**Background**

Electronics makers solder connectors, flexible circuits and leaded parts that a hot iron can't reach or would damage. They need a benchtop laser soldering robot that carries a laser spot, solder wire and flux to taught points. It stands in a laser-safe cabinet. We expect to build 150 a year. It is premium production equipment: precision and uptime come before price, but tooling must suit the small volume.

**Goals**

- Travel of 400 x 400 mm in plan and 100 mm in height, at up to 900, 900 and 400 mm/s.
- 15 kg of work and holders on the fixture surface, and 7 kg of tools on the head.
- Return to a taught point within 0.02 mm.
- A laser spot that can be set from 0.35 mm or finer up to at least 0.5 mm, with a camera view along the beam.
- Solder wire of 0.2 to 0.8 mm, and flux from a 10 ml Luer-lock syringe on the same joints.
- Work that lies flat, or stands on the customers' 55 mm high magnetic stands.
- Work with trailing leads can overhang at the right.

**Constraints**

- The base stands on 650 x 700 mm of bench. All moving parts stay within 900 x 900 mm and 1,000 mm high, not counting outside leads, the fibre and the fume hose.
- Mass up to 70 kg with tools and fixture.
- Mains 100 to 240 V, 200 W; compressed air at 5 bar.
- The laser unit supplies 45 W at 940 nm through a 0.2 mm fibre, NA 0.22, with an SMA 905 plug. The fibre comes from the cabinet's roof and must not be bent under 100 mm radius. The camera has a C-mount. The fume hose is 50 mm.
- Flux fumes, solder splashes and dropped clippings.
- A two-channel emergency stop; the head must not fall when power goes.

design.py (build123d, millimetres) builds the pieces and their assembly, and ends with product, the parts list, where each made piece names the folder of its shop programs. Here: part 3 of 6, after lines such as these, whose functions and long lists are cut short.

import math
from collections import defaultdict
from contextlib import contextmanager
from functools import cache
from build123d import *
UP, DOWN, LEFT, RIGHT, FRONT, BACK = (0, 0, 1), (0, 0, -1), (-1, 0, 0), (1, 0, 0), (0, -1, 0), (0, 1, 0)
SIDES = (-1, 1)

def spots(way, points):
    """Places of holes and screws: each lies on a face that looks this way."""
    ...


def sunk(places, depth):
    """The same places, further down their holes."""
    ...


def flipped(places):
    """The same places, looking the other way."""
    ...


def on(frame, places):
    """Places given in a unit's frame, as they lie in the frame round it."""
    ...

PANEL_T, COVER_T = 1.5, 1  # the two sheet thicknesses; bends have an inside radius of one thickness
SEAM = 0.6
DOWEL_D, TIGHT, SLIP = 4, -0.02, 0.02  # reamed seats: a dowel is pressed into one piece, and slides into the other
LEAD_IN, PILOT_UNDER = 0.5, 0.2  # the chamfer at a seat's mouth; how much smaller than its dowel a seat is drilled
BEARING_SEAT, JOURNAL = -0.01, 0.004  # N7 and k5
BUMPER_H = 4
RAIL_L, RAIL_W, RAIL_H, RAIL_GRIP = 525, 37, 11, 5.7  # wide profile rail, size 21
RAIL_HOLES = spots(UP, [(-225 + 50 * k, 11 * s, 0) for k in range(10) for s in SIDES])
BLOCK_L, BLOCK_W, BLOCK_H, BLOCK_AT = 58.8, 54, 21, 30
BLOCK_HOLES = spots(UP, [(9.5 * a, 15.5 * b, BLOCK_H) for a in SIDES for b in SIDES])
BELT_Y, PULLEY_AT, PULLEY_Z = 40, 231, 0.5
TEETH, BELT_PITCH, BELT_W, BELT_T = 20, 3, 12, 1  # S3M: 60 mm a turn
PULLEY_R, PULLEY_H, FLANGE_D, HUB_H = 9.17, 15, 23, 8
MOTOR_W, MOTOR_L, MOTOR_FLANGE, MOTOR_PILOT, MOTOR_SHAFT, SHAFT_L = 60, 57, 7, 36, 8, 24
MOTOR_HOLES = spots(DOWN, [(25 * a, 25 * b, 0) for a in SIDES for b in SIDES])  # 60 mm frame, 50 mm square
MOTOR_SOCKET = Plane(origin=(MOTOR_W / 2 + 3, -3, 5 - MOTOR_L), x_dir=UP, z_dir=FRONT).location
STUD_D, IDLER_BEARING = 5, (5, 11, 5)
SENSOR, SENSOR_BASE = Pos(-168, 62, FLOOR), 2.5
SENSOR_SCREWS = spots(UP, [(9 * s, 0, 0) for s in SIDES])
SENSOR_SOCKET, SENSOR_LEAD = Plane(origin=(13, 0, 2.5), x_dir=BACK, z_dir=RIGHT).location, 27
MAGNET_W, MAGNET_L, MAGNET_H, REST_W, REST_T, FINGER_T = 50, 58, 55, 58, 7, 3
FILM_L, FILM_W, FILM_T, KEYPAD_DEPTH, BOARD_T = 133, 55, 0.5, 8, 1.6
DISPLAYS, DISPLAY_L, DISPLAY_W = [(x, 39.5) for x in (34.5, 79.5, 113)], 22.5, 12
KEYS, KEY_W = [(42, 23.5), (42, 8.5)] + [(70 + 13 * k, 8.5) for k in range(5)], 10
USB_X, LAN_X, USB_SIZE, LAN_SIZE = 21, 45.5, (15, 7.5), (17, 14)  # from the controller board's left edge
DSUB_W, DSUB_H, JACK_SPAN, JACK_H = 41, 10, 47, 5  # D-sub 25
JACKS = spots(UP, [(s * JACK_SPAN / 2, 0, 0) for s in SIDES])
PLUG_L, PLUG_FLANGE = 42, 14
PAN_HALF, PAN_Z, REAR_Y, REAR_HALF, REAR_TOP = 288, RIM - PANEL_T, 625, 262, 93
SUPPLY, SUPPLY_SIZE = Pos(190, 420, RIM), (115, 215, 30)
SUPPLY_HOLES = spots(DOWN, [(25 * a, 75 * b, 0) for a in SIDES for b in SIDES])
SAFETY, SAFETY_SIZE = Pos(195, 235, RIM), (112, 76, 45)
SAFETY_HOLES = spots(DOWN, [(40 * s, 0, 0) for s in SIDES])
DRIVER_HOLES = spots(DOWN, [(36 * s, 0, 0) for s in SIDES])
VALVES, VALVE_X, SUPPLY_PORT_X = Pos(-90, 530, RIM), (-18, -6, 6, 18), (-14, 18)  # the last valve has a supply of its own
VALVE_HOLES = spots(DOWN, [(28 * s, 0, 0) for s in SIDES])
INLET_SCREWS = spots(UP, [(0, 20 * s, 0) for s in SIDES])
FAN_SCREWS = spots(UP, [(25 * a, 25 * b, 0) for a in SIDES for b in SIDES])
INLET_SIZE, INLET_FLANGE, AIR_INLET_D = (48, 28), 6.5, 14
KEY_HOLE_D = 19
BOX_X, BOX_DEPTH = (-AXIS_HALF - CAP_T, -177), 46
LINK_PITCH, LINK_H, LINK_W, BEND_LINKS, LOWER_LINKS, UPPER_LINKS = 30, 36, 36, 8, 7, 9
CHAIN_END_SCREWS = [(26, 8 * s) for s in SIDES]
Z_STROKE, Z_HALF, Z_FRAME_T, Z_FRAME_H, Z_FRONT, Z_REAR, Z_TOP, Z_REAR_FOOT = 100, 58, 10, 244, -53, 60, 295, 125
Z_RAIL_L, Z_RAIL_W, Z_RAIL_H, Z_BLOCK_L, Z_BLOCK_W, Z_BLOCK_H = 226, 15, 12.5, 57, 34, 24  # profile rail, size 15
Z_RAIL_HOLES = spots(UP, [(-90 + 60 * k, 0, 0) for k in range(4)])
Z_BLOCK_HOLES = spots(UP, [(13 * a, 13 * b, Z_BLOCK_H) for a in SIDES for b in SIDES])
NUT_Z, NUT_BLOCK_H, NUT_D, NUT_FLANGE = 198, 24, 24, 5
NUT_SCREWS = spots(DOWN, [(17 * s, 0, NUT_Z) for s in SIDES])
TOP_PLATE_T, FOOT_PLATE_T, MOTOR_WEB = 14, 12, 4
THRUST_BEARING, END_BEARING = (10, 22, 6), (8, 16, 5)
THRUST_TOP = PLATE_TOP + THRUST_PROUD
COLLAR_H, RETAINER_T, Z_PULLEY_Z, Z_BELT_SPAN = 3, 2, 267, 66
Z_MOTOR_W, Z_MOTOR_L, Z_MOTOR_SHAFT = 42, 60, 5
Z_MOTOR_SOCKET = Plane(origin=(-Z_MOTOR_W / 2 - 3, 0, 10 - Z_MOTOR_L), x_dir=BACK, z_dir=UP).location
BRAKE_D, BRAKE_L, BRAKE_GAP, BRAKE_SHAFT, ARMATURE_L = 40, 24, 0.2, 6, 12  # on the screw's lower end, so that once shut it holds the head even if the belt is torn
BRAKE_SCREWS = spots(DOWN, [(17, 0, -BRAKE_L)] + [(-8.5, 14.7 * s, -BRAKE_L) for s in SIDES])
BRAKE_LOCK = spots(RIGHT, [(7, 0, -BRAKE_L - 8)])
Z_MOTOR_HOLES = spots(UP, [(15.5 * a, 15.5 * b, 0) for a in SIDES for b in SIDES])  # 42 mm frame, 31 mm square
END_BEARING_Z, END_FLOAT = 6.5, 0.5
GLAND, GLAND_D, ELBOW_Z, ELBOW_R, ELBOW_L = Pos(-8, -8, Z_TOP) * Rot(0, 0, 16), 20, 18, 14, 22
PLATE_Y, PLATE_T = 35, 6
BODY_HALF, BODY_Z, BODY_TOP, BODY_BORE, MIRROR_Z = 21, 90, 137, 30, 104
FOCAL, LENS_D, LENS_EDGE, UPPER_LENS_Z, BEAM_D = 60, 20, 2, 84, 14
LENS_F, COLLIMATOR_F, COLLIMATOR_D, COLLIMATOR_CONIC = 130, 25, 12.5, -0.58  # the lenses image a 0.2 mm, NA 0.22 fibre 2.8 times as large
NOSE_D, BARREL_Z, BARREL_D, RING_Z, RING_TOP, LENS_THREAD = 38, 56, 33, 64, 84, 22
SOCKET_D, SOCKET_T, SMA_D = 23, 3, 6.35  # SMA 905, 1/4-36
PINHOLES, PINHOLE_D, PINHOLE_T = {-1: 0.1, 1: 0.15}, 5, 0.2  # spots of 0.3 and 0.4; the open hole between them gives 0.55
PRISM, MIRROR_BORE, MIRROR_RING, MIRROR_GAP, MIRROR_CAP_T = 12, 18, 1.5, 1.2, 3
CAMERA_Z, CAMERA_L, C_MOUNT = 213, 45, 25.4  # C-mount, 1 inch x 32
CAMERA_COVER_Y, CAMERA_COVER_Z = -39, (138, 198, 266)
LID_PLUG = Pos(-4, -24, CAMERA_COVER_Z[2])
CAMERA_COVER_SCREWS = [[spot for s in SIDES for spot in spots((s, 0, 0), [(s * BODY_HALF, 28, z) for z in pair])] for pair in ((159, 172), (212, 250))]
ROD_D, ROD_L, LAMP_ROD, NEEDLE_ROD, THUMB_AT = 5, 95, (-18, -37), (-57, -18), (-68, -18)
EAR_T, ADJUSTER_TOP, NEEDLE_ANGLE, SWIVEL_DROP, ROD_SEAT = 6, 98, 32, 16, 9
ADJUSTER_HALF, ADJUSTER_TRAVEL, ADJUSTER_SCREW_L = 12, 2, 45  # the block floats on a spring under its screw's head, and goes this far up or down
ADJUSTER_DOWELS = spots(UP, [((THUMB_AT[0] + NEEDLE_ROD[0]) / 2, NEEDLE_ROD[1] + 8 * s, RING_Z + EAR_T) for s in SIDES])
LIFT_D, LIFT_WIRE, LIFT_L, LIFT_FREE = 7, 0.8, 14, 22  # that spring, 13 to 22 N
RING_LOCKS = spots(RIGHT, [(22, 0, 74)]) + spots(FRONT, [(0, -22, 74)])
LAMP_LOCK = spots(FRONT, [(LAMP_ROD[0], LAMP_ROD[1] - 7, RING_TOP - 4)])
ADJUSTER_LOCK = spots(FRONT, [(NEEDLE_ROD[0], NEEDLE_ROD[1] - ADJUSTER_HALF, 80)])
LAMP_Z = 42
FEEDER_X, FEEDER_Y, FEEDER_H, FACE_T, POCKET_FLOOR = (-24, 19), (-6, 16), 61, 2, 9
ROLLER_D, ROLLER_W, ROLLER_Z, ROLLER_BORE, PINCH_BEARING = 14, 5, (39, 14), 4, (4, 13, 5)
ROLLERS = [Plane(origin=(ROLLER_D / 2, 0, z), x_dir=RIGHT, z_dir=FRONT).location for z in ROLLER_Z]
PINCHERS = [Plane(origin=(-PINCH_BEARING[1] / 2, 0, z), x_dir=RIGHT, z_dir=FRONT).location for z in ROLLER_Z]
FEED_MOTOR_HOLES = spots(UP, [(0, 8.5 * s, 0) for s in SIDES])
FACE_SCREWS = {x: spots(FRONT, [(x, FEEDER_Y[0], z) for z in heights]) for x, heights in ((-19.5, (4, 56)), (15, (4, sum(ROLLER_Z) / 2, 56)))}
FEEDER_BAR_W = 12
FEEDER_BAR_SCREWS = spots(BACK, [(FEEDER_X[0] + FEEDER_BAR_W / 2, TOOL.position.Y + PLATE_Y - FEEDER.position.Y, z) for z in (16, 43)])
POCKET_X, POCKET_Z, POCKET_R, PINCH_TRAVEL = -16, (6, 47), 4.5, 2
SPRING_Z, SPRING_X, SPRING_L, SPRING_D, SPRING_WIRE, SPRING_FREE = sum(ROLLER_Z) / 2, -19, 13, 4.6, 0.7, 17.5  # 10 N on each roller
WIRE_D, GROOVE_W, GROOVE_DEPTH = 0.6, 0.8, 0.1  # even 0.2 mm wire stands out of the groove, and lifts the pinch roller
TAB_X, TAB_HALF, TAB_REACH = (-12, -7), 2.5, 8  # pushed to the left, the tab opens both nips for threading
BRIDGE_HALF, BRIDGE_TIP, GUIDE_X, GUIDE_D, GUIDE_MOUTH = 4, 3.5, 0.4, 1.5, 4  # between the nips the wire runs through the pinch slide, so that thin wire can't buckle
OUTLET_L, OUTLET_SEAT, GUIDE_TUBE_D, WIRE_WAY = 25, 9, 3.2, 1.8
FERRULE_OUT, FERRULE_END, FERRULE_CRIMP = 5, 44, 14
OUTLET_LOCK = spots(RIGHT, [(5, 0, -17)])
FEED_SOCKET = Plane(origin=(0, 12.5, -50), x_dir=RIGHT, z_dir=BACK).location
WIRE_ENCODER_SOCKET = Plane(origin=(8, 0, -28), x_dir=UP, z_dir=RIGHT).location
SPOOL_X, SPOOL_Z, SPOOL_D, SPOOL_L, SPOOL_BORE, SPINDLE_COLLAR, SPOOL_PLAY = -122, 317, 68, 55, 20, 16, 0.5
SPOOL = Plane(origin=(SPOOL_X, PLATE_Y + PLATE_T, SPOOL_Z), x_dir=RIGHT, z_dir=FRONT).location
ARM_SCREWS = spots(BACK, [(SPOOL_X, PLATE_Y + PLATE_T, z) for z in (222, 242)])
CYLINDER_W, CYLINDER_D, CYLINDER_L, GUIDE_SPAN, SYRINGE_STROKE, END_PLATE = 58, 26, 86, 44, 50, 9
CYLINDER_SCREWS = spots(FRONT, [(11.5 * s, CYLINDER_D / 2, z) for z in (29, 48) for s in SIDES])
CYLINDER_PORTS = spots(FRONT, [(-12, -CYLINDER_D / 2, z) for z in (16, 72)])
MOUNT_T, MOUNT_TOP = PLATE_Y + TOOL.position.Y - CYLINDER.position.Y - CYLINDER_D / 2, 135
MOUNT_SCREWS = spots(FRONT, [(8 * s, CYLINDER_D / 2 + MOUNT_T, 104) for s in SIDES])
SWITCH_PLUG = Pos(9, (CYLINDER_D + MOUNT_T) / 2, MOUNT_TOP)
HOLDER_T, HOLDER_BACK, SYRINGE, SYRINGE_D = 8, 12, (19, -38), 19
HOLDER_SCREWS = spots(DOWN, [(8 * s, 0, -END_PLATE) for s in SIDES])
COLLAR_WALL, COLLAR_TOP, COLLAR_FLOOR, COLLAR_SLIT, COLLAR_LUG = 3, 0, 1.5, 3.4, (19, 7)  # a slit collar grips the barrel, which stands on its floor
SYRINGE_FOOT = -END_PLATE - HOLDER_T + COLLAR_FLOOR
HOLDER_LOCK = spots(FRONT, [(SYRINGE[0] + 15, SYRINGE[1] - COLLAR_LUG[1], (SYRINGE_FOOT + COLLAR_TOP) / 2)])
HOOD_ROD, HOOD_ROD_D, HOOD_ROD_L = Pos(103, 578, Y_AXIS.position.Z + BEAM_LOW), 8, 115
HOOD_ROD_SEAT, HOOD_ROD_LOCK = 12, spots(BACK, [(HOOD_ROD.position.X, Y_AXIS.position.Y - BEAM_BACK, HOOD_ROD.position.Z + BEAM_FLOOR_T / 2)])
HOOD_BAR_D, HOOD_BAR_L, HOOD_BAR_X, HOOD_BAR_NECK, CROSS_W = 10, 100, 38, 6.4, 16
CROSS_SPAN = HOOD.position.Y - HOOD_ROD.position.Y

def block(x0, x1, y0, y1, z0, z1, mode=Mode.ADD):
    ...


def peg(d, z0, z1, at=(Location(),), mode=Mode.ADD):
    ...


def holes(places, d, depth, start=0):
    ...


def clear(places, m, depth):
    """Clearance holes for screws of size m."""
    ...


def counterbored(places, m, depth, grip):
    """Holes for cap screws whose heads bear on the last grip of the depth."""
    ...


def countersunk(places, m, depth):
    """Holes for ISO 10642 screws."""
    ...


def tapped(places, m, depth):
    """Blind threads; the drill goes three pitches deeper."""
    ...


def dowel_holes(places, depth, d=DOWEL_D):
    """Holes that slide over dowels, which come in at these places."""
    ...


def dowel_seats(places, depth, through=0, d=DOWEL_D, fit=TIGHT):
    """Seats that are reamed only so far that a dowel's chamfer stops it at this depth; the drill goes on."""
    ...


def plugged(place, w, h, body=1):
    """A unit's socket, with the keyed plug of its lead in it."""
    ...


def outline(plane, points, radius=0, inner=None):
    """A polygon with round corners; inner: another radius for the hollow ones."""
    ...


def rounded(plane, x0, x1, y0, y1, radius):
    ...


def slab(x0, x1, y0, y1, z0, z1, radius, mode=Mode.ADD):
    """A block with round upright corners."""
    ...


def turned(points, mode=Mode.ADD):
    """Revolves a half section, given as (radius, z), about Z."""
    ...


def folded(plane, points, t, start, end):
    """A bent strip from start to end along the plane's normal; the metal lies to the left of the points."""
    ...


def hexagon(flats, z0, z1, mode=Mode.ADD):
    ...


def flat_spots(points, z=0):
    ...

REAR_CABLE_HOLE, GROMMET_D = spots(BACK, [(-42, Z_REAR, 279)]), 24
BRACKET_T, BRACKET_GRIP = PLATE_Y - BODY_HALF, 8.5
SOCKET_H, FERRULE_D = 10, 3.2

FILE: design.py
def camera_cover(z0, z1, screws, lid):
    t, x, back = COVER_T, BODY_HALF + COVER_T, PLATE_Y - 1
    with BuildPart() as part:
        folded(Plane.XY, [(-x, back), (-x, CAMERA_COVER_Y), (x, CAMERA_COVER_Y), (x, back)], t, z0, z1 - 3 * t * lid)
        if lid:
            folded(Plane.YZ, [(back, z1), (CAMERA_COVER_Y, z1), (CAMERA_COVER_Y, z1 - 10)], t, -x + 3 * t, x - 3 * t)
            block(-x, x, CAMERA_COVER_Y + 3 * t, back, z1 - t, z1)
            for s in SIDES:
                block(s * BODY_HALF, s * x, CAMERA_COVER_Y + 3 * t, back, z1 - 3 * t, z1 - t - 0.3)
            holes([Pos(0, 0, z1)], 17, t)
            holes([LID_PLUG], KEY_HOLE_D, t)
        clear(sunk(screws, -t), 3, t)
    return part.part


def make_lower_camera_cover():
    return camera_cover(CAMERA_COVER_Z[0], CAMERA_COVER_Z[1] - SEAM, CAMERA_COVER_SCREWS[0], False)


def make_upper_camera_cover():
    return camera_cover(*CAMERA_COVER_Z[1:], CAMERA_COVER_SCREWS[1], True)


ADJUSTER_X = (THUMB_AT[0] - 7, NEEDLE_ROD[0] + 5)


def make_accessory_ring():
    """Sits on the barrel; one ear takes the lamp's rod, the other the needle adjuster."""
    (lx, ly), y, half = LAMP_ROD, NEEDLE_ROD[1], ADJUSTER_HALF
    with BuildPart() as part:
        with BuildSketch(Plane.XY.offset(RING_Z)) as plan:
            Circle(22)
            add(outline(Plane.XY, [(ADJUSTER_X[0], y - half), (lx - 7, y - half), (lx - 7, ly - 7), (lx + 7, ly - 7), (lx + 7, y + half), (ADJUSTER_X[0], y + half)], 2, 4.5))
            fillet([v for v in plan.vertices() if abs(math.hypot(v.X, v.Y) - 22) < 0.01 and v.X < 0], 4.5)
        extrude(amount=RING_TOP - RING_Z)
        block(ADJUSTER_X[0], lx - 12, y - 20, y + 20, RING_Z + EAR_T, RING_TOP, Mode.SUBTRACT)
        peg(BARREL_D, RING_Z, RING_TOP, mode=Mode.SUBTRACT)
        holes(flat_spots([LAMP_ROD], RING_TOP), ROD_D + 0.1, RING_TOP - RING_Z)
        clear(flat_spots([NEEDLE_ROD], RING_Z + EAR_T), ROD_D, EAR_T)
        dowel_seats(ADJUSTER_DOWELS, EAR_T - 0.5, EAR_T)
        holes(flat_spots([THUMB_AT], RING_Z + EAR_T), 4, EAR_T)
        holes(RING_LOCKS + LAMP_LOCK, 3, 7)
    return part.part


def make_needle_adjuster():
    """Runs on two dowels of the ring's ear, and carries the needle's rod."""
    y, foot = NEEDLE_ROD[1], RING_Z + EAR_T + ADJUSTER_TRAVEL
    with BuildPart() as part:
        slab(*ADJUSTER_X, y - ADJUSTER_HALF, y + ADJUSTER_HALF, foot, ADJUSTER_TOP, 1)
        holes(flat_spots([NEEDLE_ROD], ADJUSTER_TOP), ROD_D + 0.1, ADJUSTER_TOP - foot)
        clear(flat_spots([THUMB_AT], ADJUSTER_TOP), 4, ADJUSTER_TOP - foot)
        holes(flipped(flat_spots([THUMB_AT], foot)), LIFT_D + 0.6, LIFT_L - ADJUSTER_TRAVEL)
        dowel_holes(flipped(sunk(ADJUSTER_DOWELS, -ADJUSTER_TRAVEL)), ADJUSTER_TOP - foot)
        holes(ADJUSTER_LOCK, 3, ADJUSTER_HALF)
    return part.part


def coil_spring(d, wire, length):
    # The room that the coil takes, at its fitted length
    with BuildPart() as part:
        peg(d, 0, length)
        peg(d - 2 * wire, 0, length, mode=Mode.SUBTRACT)
    return part.part


def make_adjuster_spring():
    return coil_spring(LIFT_D, LIFT_WIRE, LIFT_L)


def make_holder_rod():
    r = ROD_D / 2
    with BuildPart() as part:
        turned([(0, 0), (r - 0.4, 0), (r, 0.4), (r, ROD_L - 0.4), (r - 0.4, ROD_L), (0, ROD_L)])
    return part.part


CLAMP_W = 12
ROD_CLAMP_LOCKS = spots(FRONT, [(0, -CLAMP_W / 2, SWIVEL_DROP - ROD_SEAT / 2)]) + spots(DOWN, [(0, 0, -7)])


def make_rod_clamp():
    half = CLAMP_W / 2
    with BuildPart() as part:
        slab(-half, half, -half, half, -7, SWIVEL_DROP, 1)
        holes([Pos(0, 0, SWIVEL_DROP)], ROD_D + 0.1, ROD_SEAT)
        holes(spots(BACK, [(0, half, 0)]), ROD_D + 0.1, CLAMP_W)
        holes(ROD_CLAMP_LOCKS, 3, half)
    return part.part


NEEDLE_D, SWIVEL_END = 4, 8 - NEEDLE_ROD[1]
SWIVEL_PROFILE = [(0, -CLAMP_W / 2), (ROD_D / 2 - 0.3, -CLAMP_W / 2), (ROD_D / 2, 0.3 - CLAMP_W / 2), (ROD_D / 2, CLAMP_W / 2), (5, CLAMP_W / 2), (5, SWIVEL_END - 0.5), (4.5, SWIVEL_END), (0, SWIVEL_END)]


def make_needle_swivel():
    """Turns in the rod clamp, to aim the needle."""
    with BuildPart() as part:
        turned(SWIVEL_PROFILE)
        holes(spots(RIGHT, [(5, 0, -NEEDLE_ROD[1])]), NEEDLE_D + 0.1, 10)
        holes([Pos(0, 0, SWIVEL_END)], 3, 8)
    return part.part


# ==== Wire feeder
FEED_MOTOR_SCREWS = sunk(on(ROLLERS[0], FEED_MOTOR_HOLES), POCKET_FLOOR)
ROLLER_LOCK_Z = -5.5
SPRING_SCREW = spots(LEFT, [(FEEDER_X[0], 0, SPRING_Z)])
ENCODER_BUSH = 8


def make_feeder_body():
    (x0, x1), (front, back), x = FEEDER_X, FEEDER_Y, ROLLER_D / 2
    with BuildPart() as part:
        extrude(rounded(Plane.XZ.offset(-back), x0, x1, 0, FEEDER_H, 1), back - front, dir=FRONT)
        with BuildSketch(Plane.XZ.offset(-POCKET_FLOOR)):
            add(rounded(Plane.XY, POCKET_X, x + POCKET_R, *POCKET_Z, POCKET_R))
            with Locations(*[(x, z) for z in ROLLER_Z]):
                Circle(x + 0.8)
            with Locations(*[(x, p.position.Z) for p in FEED_MOTOR_SCREWS]):
                Circle(POCKET_R + 1)
        extrude(amount=POCKET_FLOOR - front, mode=Mode.SUBTRACT)
        floors = sunk(ROLLERS, POCKET_FLOOR)
        holes(floors[:1], 7.1, back - POCKET_FLOOR)
        holes(floors[1:], ENCODER_BUSH, back - POCKET_FLOOR)
        countersunk(FEED_MOTOR_SCREWS, 3, back - POCKET_FLOOR)
        through, blind = FACE_SCREWS.values()
        clear(through, 3, back - front)
        tapped(blind, 3, 7.5)
        holes(SPRING_SCREW, 6, POCKET_X - x0)
        holes(spots(DOWN, [(0, 0, 0)]), 6, POCKET_Z[0] + 2)
        holes(spots(UP, [(0, 0, FEEDER_H)]), 2.2, FEEDER_H - POCKET_Z[1])  # the wire comes in here
        holes(spots(RIGHT, [(x1, -ROLLER_LOCK_Z, z) for z in ROLLER_Z]), 2.8, x1 - x)  # for the key of the rollers' set screws
    return part.part


def make_feeder_face():
    front, x = FEEDER_Y[0], ROLLER_D / 2
    with BuildPart() as part:
        with BuildSketch(Plane.XZ.offset(-front)):
            add(rounded(Plane.XY, *FEEDER_X, 0, FEEDER_H, 1))
            with Locations(*[(0, z) for z in ROLLER_Z]):
                SlotCenterToCenter(ROLLER_D, ROLLER_D + 1, mode=Mode.SUBTRACT)
            with Locations((0, ROLLER_Z[0] + x + 3)):
                Circle(4.5, mode=Mode.SUBTRACT)
            add(rounded(Plane.XY, TAB_X[0] - PINCH_TRAVEL - 0.3, TAB_X[1] + 0.5, SPRING_Z - TAB_HALF - 0.3, SPRING_Z + TAB_HALF + 0.3, 0.5), mode=Mode.SUBTRACT)
            with Locations((FEEDER_X[0], ROLLER_Z[0])):
                RectangleRounded(7, 13, 1, mode=Mode.SUBTRACT)
            with Locations((-10, 56), (0, 57), (0, SPRING_Z), (8, 3.5)):
                Circle(1.1, mode=Mode.SUBTRACT)
        extrude(amount=FACE_T)
        clear(sunk([spot for pair in FACE_SCREWS.values() for spot in pair], -FACE_T), 3, FACE_T)
    return part.part


def make_feeder_bar():
    back = FEEDER_BAR_SCREWS[0].position.Y
    with BuildPart() as part:
        block(FEEDER_X[0], FEEDER_X[0] + FEEDER_BAR_W, FEEDER_Y[1], back, 0, FEEDER_H)
        tapped(sunk(next(iter(FACE_SCREWS.values())), FEEDER_Y[1] - FEEDER_Y[0]), 3, 8)
        tapped(FEEDER_BAR_SCREWS, 4, 10)
    return part.part


PINCH_BASE = ROLLER_W / 2 + 0.5


def make_pinch_slide():
    """Carries both pinch rollers, each on a boss that meets only its inner ring; the spring bears on its middle, which guides the wire, and its tab stands out through the face."""
    x0, x1, (z0, z1), back = POCKET_X + PINCH_TRAVEL, -1.5, POCKET_Z, POCKET_FLOOR - 0.1
    (upper, lower), foot, top = ROLLER_Z, SPRING_Z - BRIDGE_HALF, SPRING_Z + BRIDGE_HALF
    with BuildPart() as part:
        extrude(rounded(Plane.XZ.offset(-back), x0, x1, z0 + 0.1, z1 - 0.1, POCKET_R + 0.2), back - PINCH_BASE, dir=FRONT)
        web = [(x0, lower), (x1, lower), (x1, foot), (BRIDGE_TIP, foot), (BRIDGE_TIP, top), (x1, top), (x1, upper), (x0, upper)]
        extrude(outline(Plane.XZ.offset(-back), web, inner=POCKET_R), back - PINCH_BASE, dir=FRONT)
        block(x0, BRIDGE_TIP, FEEDER_Y[0] + 0.1, PINCH_BASE, foot, top)
        extrude(rounded(Plane.XZ, *TAB_X, SPRING_Z - TAB_HALF, SPRING_Z + TAB_HALF, 1), TAB_REACH + FACE_T - FEEDER_Y[0], dir=FRONT)
        peg(6, -PINCH_BASE, -PINCH_BEARING[2] / 2, PINCHERS)
        holes(PINCHERS, DOWEL_D + TIGHT, POCKET_FLOOR)
        holes(spots(LEFT, [(x0, 0, SPRING_Z)]), SPRING_D + 0.5, SPRING_X + SPRING_L - x0)
        guide = spots(UP, [(GUIDE_X, 0, top)])
        holes(guide, GUIDE_D, top - foot)
        with Locations(*guide):
            Cone(GUIDE_D / 2, GUIDE_MOUTH / 2, (GUIDE_MOUTH - GUIDE_D) / 2, align=(Align.CENTER, Align.CENTER, Align.MAX), mode=Mode.SUBTRACT)
    return part.part


def make_pinch_pin():
    """Pressed through its bearing into the slide; the head keeps the bearing on."""
    r, foot, under = (PINCH_BEARING[0] + JOURNAL) / 2, 0.2 - POCKET_FLOOR, PINCH_BEARING[2] / 2
    with BuildPart() as part:
        turned([(0, foot), (r - 0.3, foot), (r, foot + 0.3), (r, under), (3, under), (3, under + 1.7), (2.7, under + 2), (0, under + 2)])
    return part.part


def make_pinch_spring():
    return coil_spring(SPRING_D, SPRING_WIRE, SPRING_L)


ROLLER_LOCK = spots(RIGHT, [(5, 0, ROLLER_LOCK_Z)])


def make_feed_roller():
    r, half, bore, foot = ROLLER_D / 2, ROLLER_W / 2, ROLLER_BORE / 2, 0.5 - POCKET_FLOOR
    root, flank = r - GROOVE_DEPTH, GROOVE_W / 2
    with BuildPart() as part:
        turned([(bore, foot), (4.7, foot), (5, foot + 0.3), (5, -half), (r, -half), (r, -flank), (root, -flank), (root, flank), (r, flank), (r, half - 0.3), (r - 0.3, half), (bore, half)])
        holes(ROLLER_LOCK, 2.5, 5)
    return part.part

def make_wire_outlet():
    """A set screw holds the guide tube's ferrule in it."""
    top, seat, way = POCKET_Z[0] - 0.5, FERRULE_OUT / 2 + 0.05, WIRE_WAY / 2
    with BuildPart() as part:
        turned([(seat, -OUTLET_L), (4, -OUTLET_L), (5, 1 - OUTLET_L), (5, 0), (2.2, 0), (2.2, 2), (3, 2), (3, top - 0.7), (2.3, top), (way, top), (way, -OUTLET_SEAT), (seat, -OUTLET_SEAT)])
        holes(OUTLET_LOCK, 2.5, 5)
    return part.part


def make_spool_arm():
    with BuildPart() as part:
        extrude(rounded(Plane.XZ.offset(-PLATE_Y - PLATE_T), SPOOL_X - 10, SPOOL_X + 10, 212, SPOOL_Z + 12, 4), PLATE_T, dir=BACK)
        clear(sunk(ARM_SCREWS, -PLATE_T), 4, PLATE_T)
        clear([SPOOL], 6, PLATE_T)
    return part.part


SPINDLE_L, SPINDLE_THREAD = SPINDLE_COLLAR + SPOOL_L + SPOOL_PLAY, 14


def make_spool_spindle():
    r = SPOOL_BORE / 2 - 0.15
    with BuildPart() as part:
        turned([(0, 0), (13.5, 0), (14, 0.5), (14, SPINDLE_COLLAR), (r, SPINDLE_COLLAR), (r, SPINDLE_L - 1), (r - 1, SPINDLE_L), (0, SPINDLE_L)])
        tapped(spots(DOWN, [(0, 0, 0)]) + spots(UP, [(0, 0, SPINDLE_L)]), 6, SPINDLE_THREAD)
    return part.part


# ==== Syringe slide and fume hood
def make_cylinder_mount():
    y = CYLINDER_D / 2
    with BuildPart() as part:
        block(-17, 17, y, y + MOUNT_T, 20, MOUNT_TOP)
        holes(CYLINDER_SCREWS, 4, MOUNT_T)
        counterbored(sunk(MOUNT_SCREWS, -MOUNT_T), 4, MOUNT_T, BRACKET_GRIP)
        tapped([SWITCH_PLUG], 6, 8)
    return part.part


HOLDER_SLIT = (SYRINGE[0], SYRINGE[0] + 2 * COLLAR_LUG[0], SYRINGE[1] - COLLAR_SLIT / 2, SYRINGE[1] + COLLAR_SLIT / 2)


def closed_holder():
    """The syringe holder before its collar is slit."""
    (x, y), (reach, half), top, foot = SYRINGE, COLLAR_LUG, -END_PLATE, -END_PLATE - HOLDER_T
    with BuildPart() as part:
        slab(-35, 48, y - 4, HOLDER_BACK, foot, top, 13)
        slab(x + reach, x + 3 * reach, y - 3 * half, HOLDER_SLIT[3], foot, top, 6.5, Mode.SUBTRACT)
        with BuildSketch(Plane.XY.offset(foot)) as collar:
            with Locations(SYRINGE):
                Circle(SYRINGE_D / 2 + COLLAR_WALL)
            add(rounded(Plane.XY, x, x + reach, y - half, y + half + 3, 1))
        extrude(collar.sketch, COLLAR_TOP - foot)
        fillet([edge for edge in part.edges().filter_by(Axis.Z) if abs((edge.center() - Vector(x, y, edge.center().Z)).length - SYRINGE_D / 2 - COLLAR_WALL) < 0.01 and abs(edge.center().Y - y) > 2], 6.5)
        holes(flat_spots([SYRINGE], COLLAR_TOP), SYRINGE_D + 0.1, COLLAR_TOP - SYRINGE_FOOT)
        holes(flat_spots([SYRINGE], COLLAR_TOP), SYRINGE_D - 3, COLLAR_TOP - foot)
        counterbored(sunk(HOLDER_SCREWS, -HOLDER_T), 4, HOLDER_T, 3.5)
        holes(HOLDER_LOCK, 3, 2 * half + 3)
        clear(HOLDER_LOCK, 3, half)
    return part.part


def make_syringe_holder():
    with BuildPart() as part:
        add(closed_holder())
        block(*HOLDER_SLIT, -END_PLATE - HOLDER_T, COLLAR_TOP, Mode.SUBTRACT)
    return part.part


def make_hood_rod():
    r = HOOD_ROD_D / 2
    with BuildPart() as part:
        turned([(0, -HOOD_ROD_L), (r - 0.5, -HOOD_ROD_L), (r, 0.5 - HOOD_ROD_L), (r, HOOD_ROD_SEAT - 0.5), (r - 0.5, HOOD_ROD_SEAT), (0, HOOD_ROD_SEAT)])
    return part.part


def make_hood_bar():
    r = HOOD_BAR_D / 2
    with BuildPart() as part:
        turned([(0, -8), (3.1, -8), (4, -7.1), (4, -2.5), (HOOD_BAR_NECK / 2, -2.5), (HOOD_BAR_NECK / 2, 0), (r, 0), (r, HOOD_BAR_L - 1), (r - 1, HOOD_BAR_L), (0, HOOD_BAR_L)])
    return part.part


CROSS_LOCKS = spots(FRONT, [(0, -11, 0)]) + spots(BACK, [(0, CROSS_SPAN + 12, 0)])


def make_cross_clamp():
    half = CROSS_W / 2
    with BuildPart() as part:
        slab(-half, half, -11, CROSS_SPAN + 12, -half, half, 1)
        holes([Pos(0, 0, half)], HOOD_ROD_D + 0.1, CROSS_W)
        holes(spots(RIGHT, [(half, CROSS_SPAN, 0)]), HOOD_BAR_D + 0.1, CROSS_W)
        holes(CROSS_LOCKS, 4, 11)
    return part.part


# ==== Bought units, to their catalogue sizes
def profile_rail(length, width, height, grip, places):
    with BuildPart() as part:
        block(-length / 2, length / 2, -width / 2, width / 2, 0, height)
        for s in SIDES:  # raceways
            block(-length / 2, length / 2, s * (width / 2 - 1.5), s * width / 2, height - 6, height - 3, Mode.SUBTRACT)
        counterbored(sunk(places, -height), 4, height, grip)
    return part.part


def guide_block(length, width, height, rail_w, rail_h, places, m, depth):
    half, foot = length / 2, rail_h - 8
    with BuildPart() as part:
        block(-half + 7, half - 7, -width / 2, width / 2, foot, height)
        block(-half, half, -width / 2 + 0.5, width / 2 - 0.5, foot, height - 0.5)  # end caps with their wipers
        block(-half, half, -rail_w / 2 - 0.05, rail_w / 2 + 0.05, 0, rail_h + 0.05, Mode.SUBTRACT)
        for s in SIDES:
            block(-half, half, s * (rail_w / 2 - 1.4), s * (rail_w / 2 + 1), rail_h - 5.95, rail_h - 3.05)
        holes(places, m, depth)
    return part.part


def make_rail():
    return profile_rail(RAIL_L, RAIL_W, RAIL_H, RAIL_GRIP, RAIL_HOLES)


def make_guide_block():
    return guide_block(BLOCK_L, BLOCK_W, BLOCK_H, RAIL_W, RAIL_H, BLOCK_HOLES, 5, 7)


def make_z_rail():
    return profile_rail(Z_RAIL_L, Z_RAIL_W, Z_RAIL_H, 7.2, Z_RAIL_HOLES)


def make_z_block():
    return guide_block(Z_BLOCK_L, Z_BLOCK_W, Z_BLOCK_H, Z_RAIL_W, Z_RAIL_H, Z_BLOCK_HOLES, 4, 8)


def octagon(width, corner, z0, z1):
    a, b = width / 2, width / 2 - corner
    extrude(outline(Plane.XY.offset(z0), [(a, -b), (a, b), (b, a), (-b, a), (-a, b), (-a, -b), (-b, -a), (b, -a)]), z1 - z0, dir=UP)


def make_motor():
    half = MOTOR_W / 2
    with BuildPart() as part:
        slab(-half, half, -half, half, -MOTOR_FLANGE, 0, 4)
        octagon(MOTOR_W, 17, -MOTOR_L, -MOTOR_FLANGE)
        peg(MOTOR_PILOT, 0, 2)
        plugged(MOTOR_SOCKET, 9, 8, 10)
        clear(sunk(MOTOR_HOLES, -MOTOR_FLANGE), 4, MOTOR_FLANGE)
        peg(MOTOR_SHAFT + 0.1, -MOTOR_L, 2, mode=Mode.SUBTRACT)
        peg(30.4, 9.8 - MOTOR_L, -9.8, mode=Mode.SUBTRACT)
    return part.part


def rotor(shaft, reach, d, length):
    """A motor's rotor; the shaft has a flat for the set screw."""
    with BuildPart() as part:
        peg(shaft, -length + 1, reach)
        peg(d, 10 - length, -10)
        block(shaft / 2 - 0.5, shaft, -shaft, shaft, 4, reach, Mode.SUBTRACT)
    return part.part


def make_rotor():
    return rotor(MOTOR_SHAFT, SHAFT_L, 30, MOTOR_L)


def make_encoder():
    with BuildPart() as part:
        peg(38, -16, 0)
        block(0, 21, -8, 8, -13, 0)  # its socket
    return part.part


def make_z_motor():
    with BuildPart() as part:
        octagon(Z_MOTOR_W, 4, -Z_MOTOR_L, 0)
        peg(22, 0, 2)
        plugged(Z_MOTOR_SOCKET, 12, 8, 8)
        holes(Z_MOTOR_HOLES, 3, 5.5)
        peg(Z_MOTOR_SHAFT + 0.1, -Z_MOTOR_L, 2, mode=Mode.SUBTRACT)
        peg(22.4, 9.8 - Z_MOTOR_L, -9.8, mode=Mode.SUBTRACT)
    return part.part


def make_z_rotor():
    return rotor(Z_MOTOR_SHAFT, SHAFT_L, 22, Z_MOTOR_L)


def make_z_brake():
    """Without current, its magnets draw the armature against its lower face."""
    with BuildPart() as part:
        peg(BRAKE_D, -BRAKE_L, 0)
        peg(BRAKE_SHAFT + 1, -BRAKE_L, 0, mode=Mode.SUBTRACT)
        clear(BRAKE_SCREWS, 3, BRAKE_L)
    return part.part


def make_brake_armature():
    top, foot = -BRAKE_L - BRAKE_GAP, -BRAKE_L - ARMATURE_L
    with BuildPart() as part:
        peg(26, top - 4, top)
        peg(14, foot, top - 4)
        peg(BRAKE_SHAFT, foot, top, mode=Mode.SUBTRACT)
        holes(BRAKE_LOCK, 3, 7)
    return part.part


PULLEY_LOCK = spots(RIGHT, [(8, 0, -HUB_H / 2)])


def toothed_wheel():
    peg(2 * PULLEY_R, 1, PULLEY_H - 1)
    with PolarLocations(PULLEY_R - 0.15, TEETH), Locations((0, 0, PULLEY_H / 2)):
        Cylinder(0.95, PULLEY_H, mode=Mode.SUBTRACT)
    peg(FLANGE_D, 0, 1)
    peg(FLANGE_D, PULLEY_H - 1, PULLEY_H)


def pulley(bore):
    with BuildPart() as part:
        toothed_wheel()
        peg(16, -HUB_H, 0)
        peg(bore, -HUB_H, PULLEY_H, mode=Mode.SUBTRACT)
        holes(PULLEY_LOCK, 4, 8)
    return part.part


def make_pulley():
    return pulley(MOTOR_SHAFT)


def make_z_motor_pulley():
    return pulley(Z_MOTOR_SHAFT)


def make_idler():
    _, d, width = IDLER_BEARING
    with BuildPart() as part:
        toothed_wheel()
        peg(d - 2, 0, PULLEY_H, mode=Mode.SUBTRACT)
        for z in (0, PULLEY_H - width):
            peg(d + BEARING_SEAT, z, z + width, mode=Mode.SUBTRACT)
    return part.part


def belt(span):
    """The belt's back; its teeth lie in the pulleys' grooves."""
    with BuildPart() as part:
        with BuildSketch(Plane.XY.offset((PULLEY_H - BELT_W) / 2)):
            SlotCenterToCenter(span, 2 * (PULLEY_R + BELT_T))
            SlotCenterToCenter(span, 2 * PULLEY_R, mode=Mode.SUBTRACT)
        extrude(amount=BELT_W)
    return part.part


def make_belt():
    return belt(2 * PULLEY_AT)


def make_z_belt():
    return belt(Z_BELT_SPAN)


@cache
def bearing_ring(sizes, outer):
    bore, d, width = sizes
    race = bore + 0.32 * (d - bore)
    with BuildPart() as part:
        peg(d if outer else race, 0, width)
        peg(race + 0.1 if outer else bore, 0, width, mode=Mode.SUBTRACT)
    return part.part


SCREW_SHOULDER = THRUST_TOP - 2 * THRUST_BEARING[2]
LOCK_NUT_Z = THRUST_TOP + COLLAR_H


def make_ball_screw():
    with BuildPart() as part:
        r, foot, shoulder = (END_BEARING[0] + JOURNAL) / 2, END_BEARING_Z - 1, END_BEARING_Z + END_BEARING[2]
        turned([(0, foot), (r - LEAD_IN, foot), (r, foot + LEAD_IN), (r, shoulder), (r + 1, shoulder), (r + 1, FOOT_PLATE_T + 1), (0, FOOT_PLATE_T + 1)])
        peg(12, FOOT_PLATE_T + 1, SCREW_SHOULDER)
        peg(BRAKE_SHAFT, -BRAKE_L - ARMATURE_L, foot)
        block(BRAKE_SHAFT / 2 - 0.5, 4, -4, 4, -BRAKE_L - ARMATURE_L - 1, -BRAKE_L - 4, Mode.SUBTRACT)
        peg(THRUST_BEARING[0], SCREW_SHOULDER, Z_PULLEY_Z)
        peg(MOTOR_SHAFT, Z_PULLEY_Z, Z_PULLEY_Z + PULLEY_H + HUB_H)
        block(MOTOR_SHAFT / 2 - 0.5, 6, -6, 6, Z_PULLEY_Z + PULLEY_H - 2, Z_TOP, Mode.SUBTRACT)
    return part.part


def make_ball_nut():
    with BuildPart() as part:
        slab(-22, 22, -14, 14, NUT_Z - NUT_FLANGE, NUT_Z, 11)
        peg(NUT_D, NUT_Z, NUT_Z + 33)
        peg(12.1, 0, Z_TOP, mode=Mode.SUBTRACT)
        clear(sunk(NUT_SCREWS, -NUT_FLANGE), 4, NUT_FLANGE)
    return part.part


def make_home_sensor():
    with BuildPart() as part:
        slab(-13, 13, -4, 4, 0, SENSOR_BASE, 2)
        block(-3.5, 3.5, -5, 5, 0, 14)
        block(-4, 4, -2, 2, 4, 14, Mode.SUBTRACT)
        plugged(SENSOR_SOCKET, 8, 5)
        clear(sunk(SENSOR_SCREWS, -SENSOR_BASE), 3, SENSOR_BASE)
    return part.part


def link_plates(x0, x1):
    """The outer side plates of a link, from its eyes at x0 toward the next link's."""
    high = LINK_H / 2
    with BuildSketch(Plane.XZ.offset(-LINK_W / 2)) as plate:
        Polygon((x0 + 1.6, -high), (x1 - 1.6, -high), (x1 - 0.5, 0), (x1 - 6, high), (x0 + 6, high), (x0 + 0.5, 0), align=None)
        with Locations((x0, 0)):
            Circle(12)
            Circle(4.1, mode=Mode.SUBTRACT)
        with Locations((x1, 0)):
            Circle(12.3, mode=Mode.SUBTRACT)
    extrude(plate.sketch, 2)
    extrude(plate.sketch.moved(Pos(0, 2 - LINK_W, 0)), 2)


def link_tongues(x):
    """The inner side plates, with the pins that the next link turns on."""
    half = LINK_W / 2
    for s in SIDES:
        pin = spots((0, s, 0), [(x, 0, 0)])
        block(x - 17, x, s * (half - 4.5), s * (half - 2.2), -12, 12)
        block(x - 17, x - 13, s * (half - 2.5), s * (half - 1), -12, 12)
        peg(24, half - 4.5, half - 2.2, pin)
        peg(8, half - 2.2, half - 0.2, pin)


def make_chain_link():
    half, high = LINK_W / 2, LINK_H / 2
    with BuildPart() as part:
        link_plates(0, LINK_PITCH)
        link_tongues(LINK_PITCH)
        for s in SIDES:
            block(7, LINK_PITCH - 7, -half + 1, half - 1, s * (high - 2.5), s * high)
    return part.part


CHAIN_END_T = 3


def make_chain_fixed_end():
    half, high = LINK_W / 2, LINK_H / 2
    with BuildPart() as part:
        link_tongues(0)
        block(-34, -13, -half, half, -high, CHAIN_END_T - high)
        for s in SIDES:
            block(-34, -13, s * (half - 3), s * half, -high, 12)
        clear(flat_spots([(-x, y) for x, y in CHAIN_END_SCREWS], CHAIN_END_T - high), 4, CHAIN_END_T)
    return part.part


def make_chain_moving_end():
    half, high = LINK_W / 2, LINK_H / 2
    with BuildPart() as part:
        block(13, 34, -half, half, -high, CHAIN_END_T - high)
        for s in SIDES:
            eye = spots((0, s, 0), [(0, 0, 0)])
            block(13, 34, s * (half - 2), s * half, -high, 8)
            block(0, 13, s * (half - 2), s * half, -8, 8)
            peg(24, half - 2, half, eye)
            peg(8.2, half - 2, half, eye, Mode.SUBTRACT)
        clear(flat_spots(CHAIN_END_SCREWS, CHAIN_END_T - high), 4, CHAIN_END_T)
    return part.part


FOOT_GRIP = 4


def make_foot():
    with BuildPart() as part:
        turned([(2.75, 0), (13, 0), (11.5, PAN_Z), (5.5, PAN_Z), (5.5, FOOT_GRIP), (2.75, FOOT_GRIP)])
    return part.part


def make_bumper():
    with BuildPart() as part:
        turned([(0, 0), (5, 0), (4.2, -BUMPER_H), (0, -BUMPER_H)])
    return part.part


def make_hole_plug():
    r = KEY_HOLE_D / 2
    with BuildPart() as part:
        turned([(0, 1), (r, 1), (r + 1, 0), (r + 0.045, 0), (r + 0.045, -4.5), (r - 1.2, -4.5), (r - 1.2, -0.5), (0, -0.5)])
    return part.part


def make_grommet():
    """A strip with a groove, laid round the edge of a hole in 1 mm sheet."""
    r = GROMMET_D / 2
    with BuildPart() as part:
        turned([(r - 1, 1), (r + 1, 1), (r + 1, 0), (r, 0), (r, -COVER_T), (r + 1, -COVER_T), (r + 1, -COVER_T - 1), (r - 1, -COVER_T - 1)])
    return part.part


def make_box_post():
    with BuildPart() as part:
        hexagon(7, 0, BOX_DEPTH - COVER_T)
        peg(4, -5, 0)
        holes([Pos(0, 0, BOX_DEPTH - COVER_T)], 4, 10)
    return part.part


def make_power_supply():
    w, length, h = SUPPLY_SIZE
    with BuildPart() as part:
        block(-w / 2, w / 2, -length / 2, length / 2 - 16, 0, h)
        block(-w / 2, w / 2, length / 2 - 16, length / 2, 0, 6)
        block(-42, 42, length / 2 - 14, length / 2 - 2, 6, 20)  # terminals
        block(-44, 44, length / 2 - 16, length / 2 + 2, 20, 22)  # their cover
        with Locations((0, -8, h)), GridLocations(0, 14, 1, 12):
            Box(90, 5, 2, mode=Mode.SUBTRACT)
        holes(SUPPLY_HOLES, 4, 6)
    return part.part


def make_safety_relay():
    """It lies on its side, with its plug-in terminals toward the controller."""
    length, w, h = SAFETY_SIZE
    with BuildPart() as part:
        block(10 - length / 2, length / 2, -w / 2, w / 2, 0, h)
        block(-length / 2, 0, 16 - w / 2, w / 2 - 16, 0, h)
        for s in SIDES:
            block(2 - length / 2, 0, s * (w / 2 - 14), s * (w / 2 - 2), 3, h - 3)
        holes(SAFETY_HOLES, 4, 6)
    return part.part


def make_driver():
    with BuildPart() as part:
        block(-42.5, 42.5, -23, 23, 0, 6)
        block(-30, 30, -21, 21, 6, 22)
        for s in SIDES:  # keyed sockets: supply and signals, motor
            block(s * 30, s * 39, -16, 16, 10, 19)
        holes(DRIVER_HOLES, 3, 6)
    return part.part


def make_valve_block():
    with BuildPart() as part:
        block(-33, 33, -20, 20, 0, 18)
        for x in VALVE_X:
            block(x - 5, x + 5, -38, 20, 18, 42)
            peg(8, 0, 10, spots(FRONT, [(x, -20, 9)]))
        peg(11, 0, 12, spots(BACK, [(x, 20, 9) for x in SUPPLY_PORT_X]))
        holes(VALVE_HOLES, 3, 7)
    return part.part


def make_mains_inlet():
    w, h = INLET_SIZE
    with BuildPart() as part:
        slab(-w / 2 - 2, w / 2 + 2, -24, 24, -PANEL_T - INLET_FLANGE, -PANEL_T, 3)
        block(-w / 2, w / 2, -h / 2, h / 2, -45, 2)
        block(-21, 3, -9, 9, -14, 2, Mode.SUBTRACT)  # IEC 60320 C14
        block(9, 21, -9, 9, 2, 5)  # mains switch
        for x, y in ((-16, -2), (-9, 2), (-2, -2)):
            block(x - 1, x + 1, y - 2, y + 2, -14, -2)
        holes(sunk(INLET_SCREWS, PANEL_T), 3, INLET_FLANGE)
    return part.part


def make_fan():
    with BuildPart() as part:
        slab(-30, 30, -30, 30, -PANEL_T - 15, -PANEL_T, 4)
        peg(57, -PANEL_T - 15, 0, mode=Mode.SUBTRACT)
        peg(26, -PANEL_T - 15, -PANEL_T - 1)
        with Locations((0, 0, -PANEL_T - 8)), PolarLocations(20.5, 7):
            Box(17, 12, 1, rotation=(40, 0, 0))
        holes(sunk(FAN_SCREWS, PANEL_T), 4, 15)
    return part.part


LUG_T, LUG_L, EARTH_NUT_H = 0.8, 16, 3.2


def make_toothed_washer():
    with BuildPart() as part:
        peg(8, 0, LUG_T)
        with PolarLocations(4, 8), Locations((0, 0, LUG_T / 2)):
            Box(2, 1, LUG_T, mode=Mode.SUBTRACT)
        peg(4.3, 0, LUG_T, mode=Mode.SUBTRACT)
    return part.part


def make_earth_lug():
    with BuildPart() as part:
        peg(8, 0, LUG_T)
        block(0, LUG_L, -1.7, 1.7, 0, LUG_T)
        peg(3.6, 8, LUG_L, spots(RIGHT, [(0, 0, 1.9)]))
        peg(4.3, 0, LUG_T, mode=Mode.SUBTRACT)
    return part.part


def make_air_inlet():
    with BuildPart() as part:
        hexagon(17, 0, 5)
        peg(AIR_INLET_D, -18, 12)
        peg(6, -18, 12, mode=Mode.SUBTRACT)
    return part.part


def lock_nut(d, flats):
    with BuildPart() as part:
        hexagon(flats, 0, 4)
        peg(d, 0, 4, mode=Mode.SUBTRACT)
    return part.part


def make_air_inlet_nut():
    return lock_nut(AIR_INLET_D, 17)


def make_gland_nut():
    return lock_nut(GLAND_D, 26)


def make_dsub_socket():
    with BuildPart() as part:
        slab(-26.5, 26.5, -6.3, 6.3, -PANEL_T - 4, -PANEL_T, 1)
        slab(-DSUB_W / 2, DSUB_W / 2, -DSUB_H / 2, DSUB_H / 2, -14, 0, 2)
        extrude(outline(Plane.XY, [(-17.5, -4), (17.5, -4), (19, 4), (-19, 4)], 2), 4.5)
        holes(sunk(JACKS, PANEL_T), 3, 4)
    return part.part


def make_jack_post():
    with BuildPart() as part:
        hexagon(5, 0, JACK_H)
        peg(3, -6, 0)
        holes([Pos(0, 0, JACK_H)], 2.5, 4.6)
    return part.part


def dsub_plug(hood):
    shape = [(-26.5, JACK_H), (26.5, JACK_H), (26.5, PLUG_FLANGE), *hood, *[(-x, z) for x, z in hood[::-1]], (-26.5, PLUG_FLANGE)]
    with BuildPart() as part:
        extrude(outline(Plane.XZ, shape, 1), 8, both=True)
        slab(-20, 20, -5, 5, 0.5, JACK_H, 2)
        extrude(outline(Plane.XY, [(-17.6, -4.1), (17.6, -4.1), (19.1, 4.1), (-19.1, 4.1)], 2), 4.6, mode=Mode.SUBTRACT)
        clear(sunk(JACKS, -PLUG_FLANGE), 2.5, PLUG_FLANGE - JACK_H)
    return part.part


def make_dsub_plug():
    return dsub_plug([(19, PLUG_FLANGE), (19, 22), (11, PLUG_L)])


def make_bridge_plug():
    # Closes the pendant's two stop contacts while no pendant is plugged in
    return dsub_plug([])


def make_plug_screw():
    with BuildPart() as part:
        turned([(0, -12.5), (1.25, -12.5), (1.25, 0), (2, 0), (2, 24), (3, 24), (3, 42), (0, 42)])
    return part.part


def socket(size, depth, opening):
    (w, h), (a, b) = size, opening
    with BuildPart() as part:
        block(-w / 2, w / 2, 0, depth, 0, h)
        block(-a / 2, a / 2, 0, depth - 4, (h - b) / 2, (h + b) / 2, Mode.SUBTRACT)
        block(-a / 2 + 1, a / 2 - 1, 1, depth - 4, (h + b) / 2 - 2.4, (h + b) / 2 - 0.6)  # the contacts' carrier
    return part.part


def make_usb_socket():
    return socket(USB_SIZE, 14, (12.5, 5.1))


def make_lan_socket():
    return socket(LAN_SIZE, 21, (12, 9))


def make_display():
    with BuildPart() as part:
        block(-DISPLAY_L / 2, DISPLAY_L / 2, -DISPLAY_W / 2, DISPLAY_W / 2, 0, KEYPAD_DEPTH - 0.3)
    return part.part


def make_key():
    with BuildPart() as part:
        block(-3, 3, -3, 3, 0, 5)
        slab(-KEY_W / 2, KEY_W / 2, -KEY_W / 2, KEY_W / 2, 5, KEYPAD_DEPTH + FILM_T + 0.8, 1.5)
    return part.part


SWITCH_BOX_H = 50


def make_switch_box():
    with BuildPart() as part:
        slab(-32, 32, -75, 75, 0, SWITCH_BOX_H, 6)
        fillet(part.edges().group_by(Axis.Z)[-1], 3)
    return part.part


def make_stop_button():
    with BuildPart() as part:
        turned([(0, 0), (14, 0), (14, 5), (9, 5), (9, 13), (19, 13), (19, 19), (13, 24), (0, 25)])
    return part.part


def make_push_button():
    with BuildPart() as part:
        turned([(0, 0), (14, 0), (14, 7), (11, 7), (11, 10), (0, 10)])
    return part.part


def make_conduit_gland():
    """An elbow; the conduit leaves toward -y."""
    with BuildPart() as part:
        hexagon(27, 0, ELBOW_Z - ELBOW_R)
        peg(GLAND_D, -8, 0)
        peg(16.5, -8, ELBOW_Z - ELBOW_R, mode=Mode.SUBTRACT)
        with BuildSketch(Plane.XY.offset(ELBOW_Z - ELBOW_R)):
            Circle(12)
            Circle(10.2, mode=Mode.SUBTRACT)
        revolve(axis=Axis((0, -ELBOW_R, ELBOW_Z - ELBOW_R), RIGHT), revolution_arc=90)
        mouth = spots(FRONT, [(0, -ELBOW_R, ELBOW_Z)])
        peg(25, 0, ELBOW_L - ELBOW_R, mouth)
        peg(20.4, 0, ELBOW_L - ELBOW_R, mouth, Mode.SUBTRACT)
    return part.part


MAGNET_KNOB, KNOB_STEM = Pos(0, -MAGNET_L / 2, 27) * Rot(90, 0, 135), 10


def make_magnet_block():
    with BuildPart() as part:
        block(-MAGNET_W / 2, MAGNET_W / 2, 1 - MAGNET_L / 2, MAGNET_L / 2, 0, MAGNET_H)
        extrude(outline(Plane.XZ, [(-16, 0), (16, 0), (0, 4)]), MAGNET_L, both=True, mode=Mode.SUBTRACT)
        holes([Pos(0, 0, MAGNET_H)], 8, 11)
        holes([MAGNET_KNOB], KNOB_STEM + 0.1, KNOB_STEM)
    return part.part


def make_magnet_face():
    with BuildPart() as part:
        extrude(rounded(Plane.XZ.offset(MAGNET_L / 2 - 1), 0.5 - MAGNET_W / 2, MAGNET_W / 2 - 0.5, 5, MAGNET_H - 0.5, 1), 1, dir=FRONT)
        holes([MAGNET_KNOB], KNOB_STEM + 1, 1)
    return part.part


def make_magnet_knob():
    with BuildPart() as part:
        turned([(0, 1 - KNOB_STEM), (KNOB_STEM / 2, 1 - KNOB_STEM), (KNOB_STEM / 2, 0), (15, 0), (14, 4), (0, 4)])
        extrude(outline(Plane.XY.offset(4), [(-14, -3), (13, -2.5), (20, 0), (13, 2.5), (-14, 3)], 0.8), 7)
    return part.part


def thumb_screw(length, d, height):
    with BuildPart() as part:
        peg(d, 0, height)
        with PolarLocations(d / 2 + 0.2, 12), Locations((0, 0, height - 2.5)):
            Cylinder(0.7, 5, mode=Mode.SUBTRACT)
        peg(4, -length, 0)
    return part.part


def make_finger_screw():
    return thumb_screw(9, 11, 12)


def make_adjuster_screw():
    return thumb_screw(ADJUSTER_SCREW_L, 15, 6)


def plano_convex(d, focal, land):
    """Crown glass; its flat face lies on z = 0, and a land runs round its curved one."""
    r, curve = d / 2, 0.51 * focal
    top = LENS_EDGE + curve - math.sqrt(curve**2 - (r - land) ** 2)
    with BuildPart() as part:
        with BuildSketch(Plane.XZ):
            with BuildLine():
                Polyline((0, top), (0, 0), (r, 0), (r, LENS_EDGE), (r - land, LENS_EDGE))
                TangentArc((0, top), (r - land, LENS_EDGE), tangent=(1, 0))
            make_face()
        revolve(axis=Axis.Z)
    return part.part


def make_lens():
    return plano_convex(LENS_D, LENS_F, 1.2)


def make_collimator():
    """An asphere; its land lies on z = 0, and its curved face looks down."""
    r, clear_r, curve = COLLIMATOR_D / 2, COLLIMATOR_D / 2 - 0.55, 0.51 * COLLIMATOR_F
    radii = [clear_r * k / 6 for k in range(7)]
    sags = [x**2 / (curve + math.sqrt(curve**2 - (1 + COLLIMATOR_CONIC) * x**2)) for x in radii]
    with BuildPart() as part:
        with BuildSketch(Plane.XZ):
            with BuildLine():
                Spline(*[(x, sag - sags[-1]) for x, sag in zip(radii, sags)])
                Polyline((clear_r, 0), (r, 0), (r, LENS_EDGE), (0, LENS_EDGE), (0, -sags[-1]))
            make_face()
        revolve(axis=Axis.Z)
    return part.part


def disc(d, t):
    with BuildPart() as part:
        peg(d, 0, t)
    return part.part


def make_half_mirror():
    with BuildPart() as part:
        block(-12, 12, -9, 9, 0, 2)
    return part.part


def make_fold_mirror():
    half = PRISM / 2
    with BuildPart() as part:
        extrude(outline(Plane.XZ, [(-half, -half), (half, -half), (-half, half)]), half, both=True)
    return part.part


def make_pinhole(d):
    with BuildPart() as part:
        peg(PINHOLE_D, 0, PINHOLE_T)
        peg(d, 0, PINHOLE_T, mode=Mode.SUBTRACT)
    return part.part


def make_mirror_ring():
    with BuildPart() as part:
        Torus((MIRROR_BORE + MIRROR_RING) / 2, MIRROR_RING / 2)
    return part.part


def make_fibre_plug():
    with BuildPart() as part:
        hexagon(8, SOCKET_T + 2, 16)
        peg(9, 16, 34)
        peg(14, 34, 38)
        peg(7, 38, 57)
        peg(SMA_D, 0, SOCKET_H, mode=Mode.SUBTRACT)
        peg(FERRULE_D - 0.04, 0, SOCKET_H)
    return part.part


def make_camera():
    with BuildPart() as part:
        slab(-14.5, 14.5, -14.5, 14.5, 0, CAMERA_L, 2)
        peg(C_MOUNT, 0, 6, mode=Mode.SUBTRACT)
        peg(18, 6, 17.526, mode=Mode.SUBTRACT)  # to the sensor
    return part.part


def make_camera_plug():
    with BuildPart() as part:
        turned([(0, 0), (6, 0), (6, 11), (7.5, 11), (7.5, 23), (5.5, 23), (5.5, 31), (0, 31)])
    return part.part


def make_camera_boot():
    with BuildPart() as part:
        turned([(0, 0), (6, 0), (4, 26), (0, 26)])
    return part.part


def air_fitting(m, reach, d):
    """A push-in elbow; its tube leaves toward -x."""
    with BuildPart() as part:
        peg(m, -3.5, 0)
        hexagon(d - 1, 0, 3)
        peg(d, 3, reach)
        peg(8, 0, 14, spots(LEFT, [(0, 0, reach / 2 + 1.5)]))
        peg(m - 1.8, -3.5, reach / 2 + 1.5, mode=Mode.SUBTRACT)
        peg(2.5, -1, 14, spots(LEFT, [(0, 0, reach / 2 + 1.5)]), Mode.SUBTRACT)
    return part.part


def make_gas_fitting():
    return air_fitting(3, 13, 8.5)


def make_speed_valve():
    return air_fitting(5, 18, 10)


LAMP_AT = Vector(4, -1, -19)  # the middle of its body, from the foot of the rod
LAMP_AIM = (-Vector(*LAMP_ROD, LAMP_Z) - LAMP_AT).normalized()
LAMP_AXIS = spots(tuple(LAMP_AIM), [LAMP_AT])
LAMP_SOCKET = flipped(sunk(LAMP_AXIS, 11))[0]


def make_lamp():
    with BuildPart() as part:
        peg(10, -9, 7)
        peg(22, -11, 6, LAMP_AXIS)
        plugged(LAMP_SOCKET, 7, 6)
        peg(ROD_D + 0.05, 0, 7, mode=Mode.SUBTRACT)
    return part.part


def make_lamp_bezel():
    with BuildPart() as part:
        peg(26, 6, 11, LAMP_AXIS)
        peg(20, 9, 11, LAMP_AXIS, Mode.SUBTRACT)
    return part.part


NEEDLE_L, NEEDLE_SEAT, NEEDLE_HEAD, TAIL_END, TAIL_CRIMP = 102, 8, 8, 144, 8
NEEDLE_LOCK = spots(RIGHT, [(NEEDLE_HEAD / 2, 0, NEEDLE_L - NEEDLE_SEAT / 2)])


def make_needle():
    """Its z runs from the focus up the needle; a screw in its head holds the guide tube's tail."""
    seat, head = NEEDLE_L - NEEDLE_SEAT, NEEDLE_HEAD / 2
    with BuildPart() as part:
        turned([(0.35, 3), (0.6, 3), (0.6, 42), (NEEDLE_D / 2, 48), (NEEDLE_D / 2, seat - 2), (head, seat), (head, NEEDLE_L), (GUIDE_TUBE_D / 2, NEEDLE_L),
                (GUIDE_TUBE_D / 2, seat), (0.6, seat), (0.35, seat - 2)])
        holes(NEEDLE_LOCK, 2.5, head)
    return part.part


def make_tube_tail():
    """The steel end that is crimped on the guide tube; its z is the needle's."""
    seat, r, crimp = NEEDLE_L - NEEDLE_SEAT, GUIDE_TUBE_D / 2, TAIL_END - TAIL_CRIMP
    with BuildPart() as part:
        turned([(0.5, seat), (r - 0.03, seat), (r - 0.03, NEEDLE_L + 2), (1, NEEDLE_L + 3), (1, crimp - 3), (r + 0.4, crimp - 1), (r + 0.4, TAIL_END), (r, TAIL_END), (r, crimp), (0.5, crimp)])
    return part.part


def make_tube_ferrule():
    """The brass end that is crimped on the guide tube; its z is the feeder's."""
    r, way, crimp = FERRULE_OUT / 2, WIRE_WAY / 2, FERRULE_CRIMP - FERRULE_END
    with BuildPart() as part:
        turned([(way, -OUTLET_SEAT), (r - 0.3, -OUTLET_SEAT), (r, -OUTLET_SEAT - 0.3), (r, 3 - FERRULE_END), (r - 0.5, -FERRULE_END), (GUIDE_TUBE_D / 2, -FERRULE_END), (GUIDE_TUBE_D / 2, crimp), (way, crimp)])
    return part.part


FEED_BACK = -FEEDER_Y[1]


def make_feed_motor():
    with BuildPart() as part:
        peg(25, FEED_BACK - 52, FEED_BACK)
        peg(7, FEED_BACK, FEED_BACK + 2.5)
        plugged(FEED_SOCKET, 10, 6, 2)
        holes(sunk(FEED_MOTOR_HOLES, -FEED_BACK), 3, 6.5)
        peg(ROLLER_BORE + 0.1, FEED_BACK - 8.1, 0, mode=Mode.SUBTRACT)
    return part.part


def make_feeder_shaft():
    with BuildPart() as part:
        peg(ROLLER_BORE, FEED_BACK - 8, ROLLER_W / 2)
        block(ROLLER_BORE / 2 - 0.5, 3, -3, 3, -POCKET_FLOOR + 0.5, ROLLER_W, Mode.SUBTRACT)
    return part.part


def make_wire_encoder():
    with BuildPart() as part:
        peg(16, FEED_BACK - 18, FEED_BACK)
        peg(ENCODER_BUSH, FEED_BACK, FEED_BACK + 6.5)
        plugged(WIRE_ENCODER_SOCKET, 8, 5)
        peg(ROLLER_BORE + 0.1, FEED_BACK - 8.1, 0, mode=Mode.SUBTRACT)
    return part.part


def make_spool():
    r = SPOOL_D / 2
    with BuildPart() as part:
        turned([(SPOOL_BORE / 2, 0), (r, 0), (r, 2.5), (13, 2.5), (13, SPOOL_L - 2.5), (r, SPOOL_L - 2.5), (r, SPOOL_L), (SPOOL_BORE / 2, SPOOL_L)])
    return part.part


def make_solder_coil():
    with BuildPart() as part:
        turned([(13, 2.5), (23, 2.5), (23, SPOOL_L - 2.5), (13, SPOOL_L - 2.5)])
    return part.part


def make_spool_knob():
    with BuildPart() as part:
        peg(39, 16, 32)
        with PolarLocations(37.5, 6), Locations((0, 0, 24)):
            Cylinder(20, 16, mode=Mode.SUBTRACT)
        chamfer(part.faces().sort_by(Axis.Z)[-1].edges(), 1.5)
        peg(30, 0, 16)
        peg(9, 0, 32, mode=Mode.SUBTRACT)
    return part.part


def make_knob_stud():
    with BuildPart() as part:
        peg(9, 0, 33)
        peg(6, -11, 0)
    return part.part

def make_cylinder():
    with BuildPart() as part:
        slab(-CYLINDER_W / 2, CYLINDER_W / 2, -CYLINDER_D / 2, CYLINDER_D / 2, 0, CYLINDER_L, 1.5)
        for x in (-20, 0, 20):  # grooves for the reed switches
            block(x - 1.5, x + 1.5, -CYLINDER_D / 2, 3 - CYLINDER_D / 2, 0, CYLINDER_L, Mode.SUBTRACT)
        peg(6.1, 0, CYLINDER_L, [Pos(s * GUIDE_SPAN / 2, 0, 0) for s in SIDES], Mode.SUBTRACT)
        peg(6.1, 0, 14, mode=Mode.SUBTRACT)
        peg(12, 14, 24 + SYRINGE_STROKE, mode=Mode.SUBTRACT)
        counterbored(sunk(CYLINDER_SCREWS, -CYLINDER_D), 4, CYLINDER_D, CYLINDER_D - 5)
        holes(CYLINDER_PORTS, 5, 5)
    return part.part
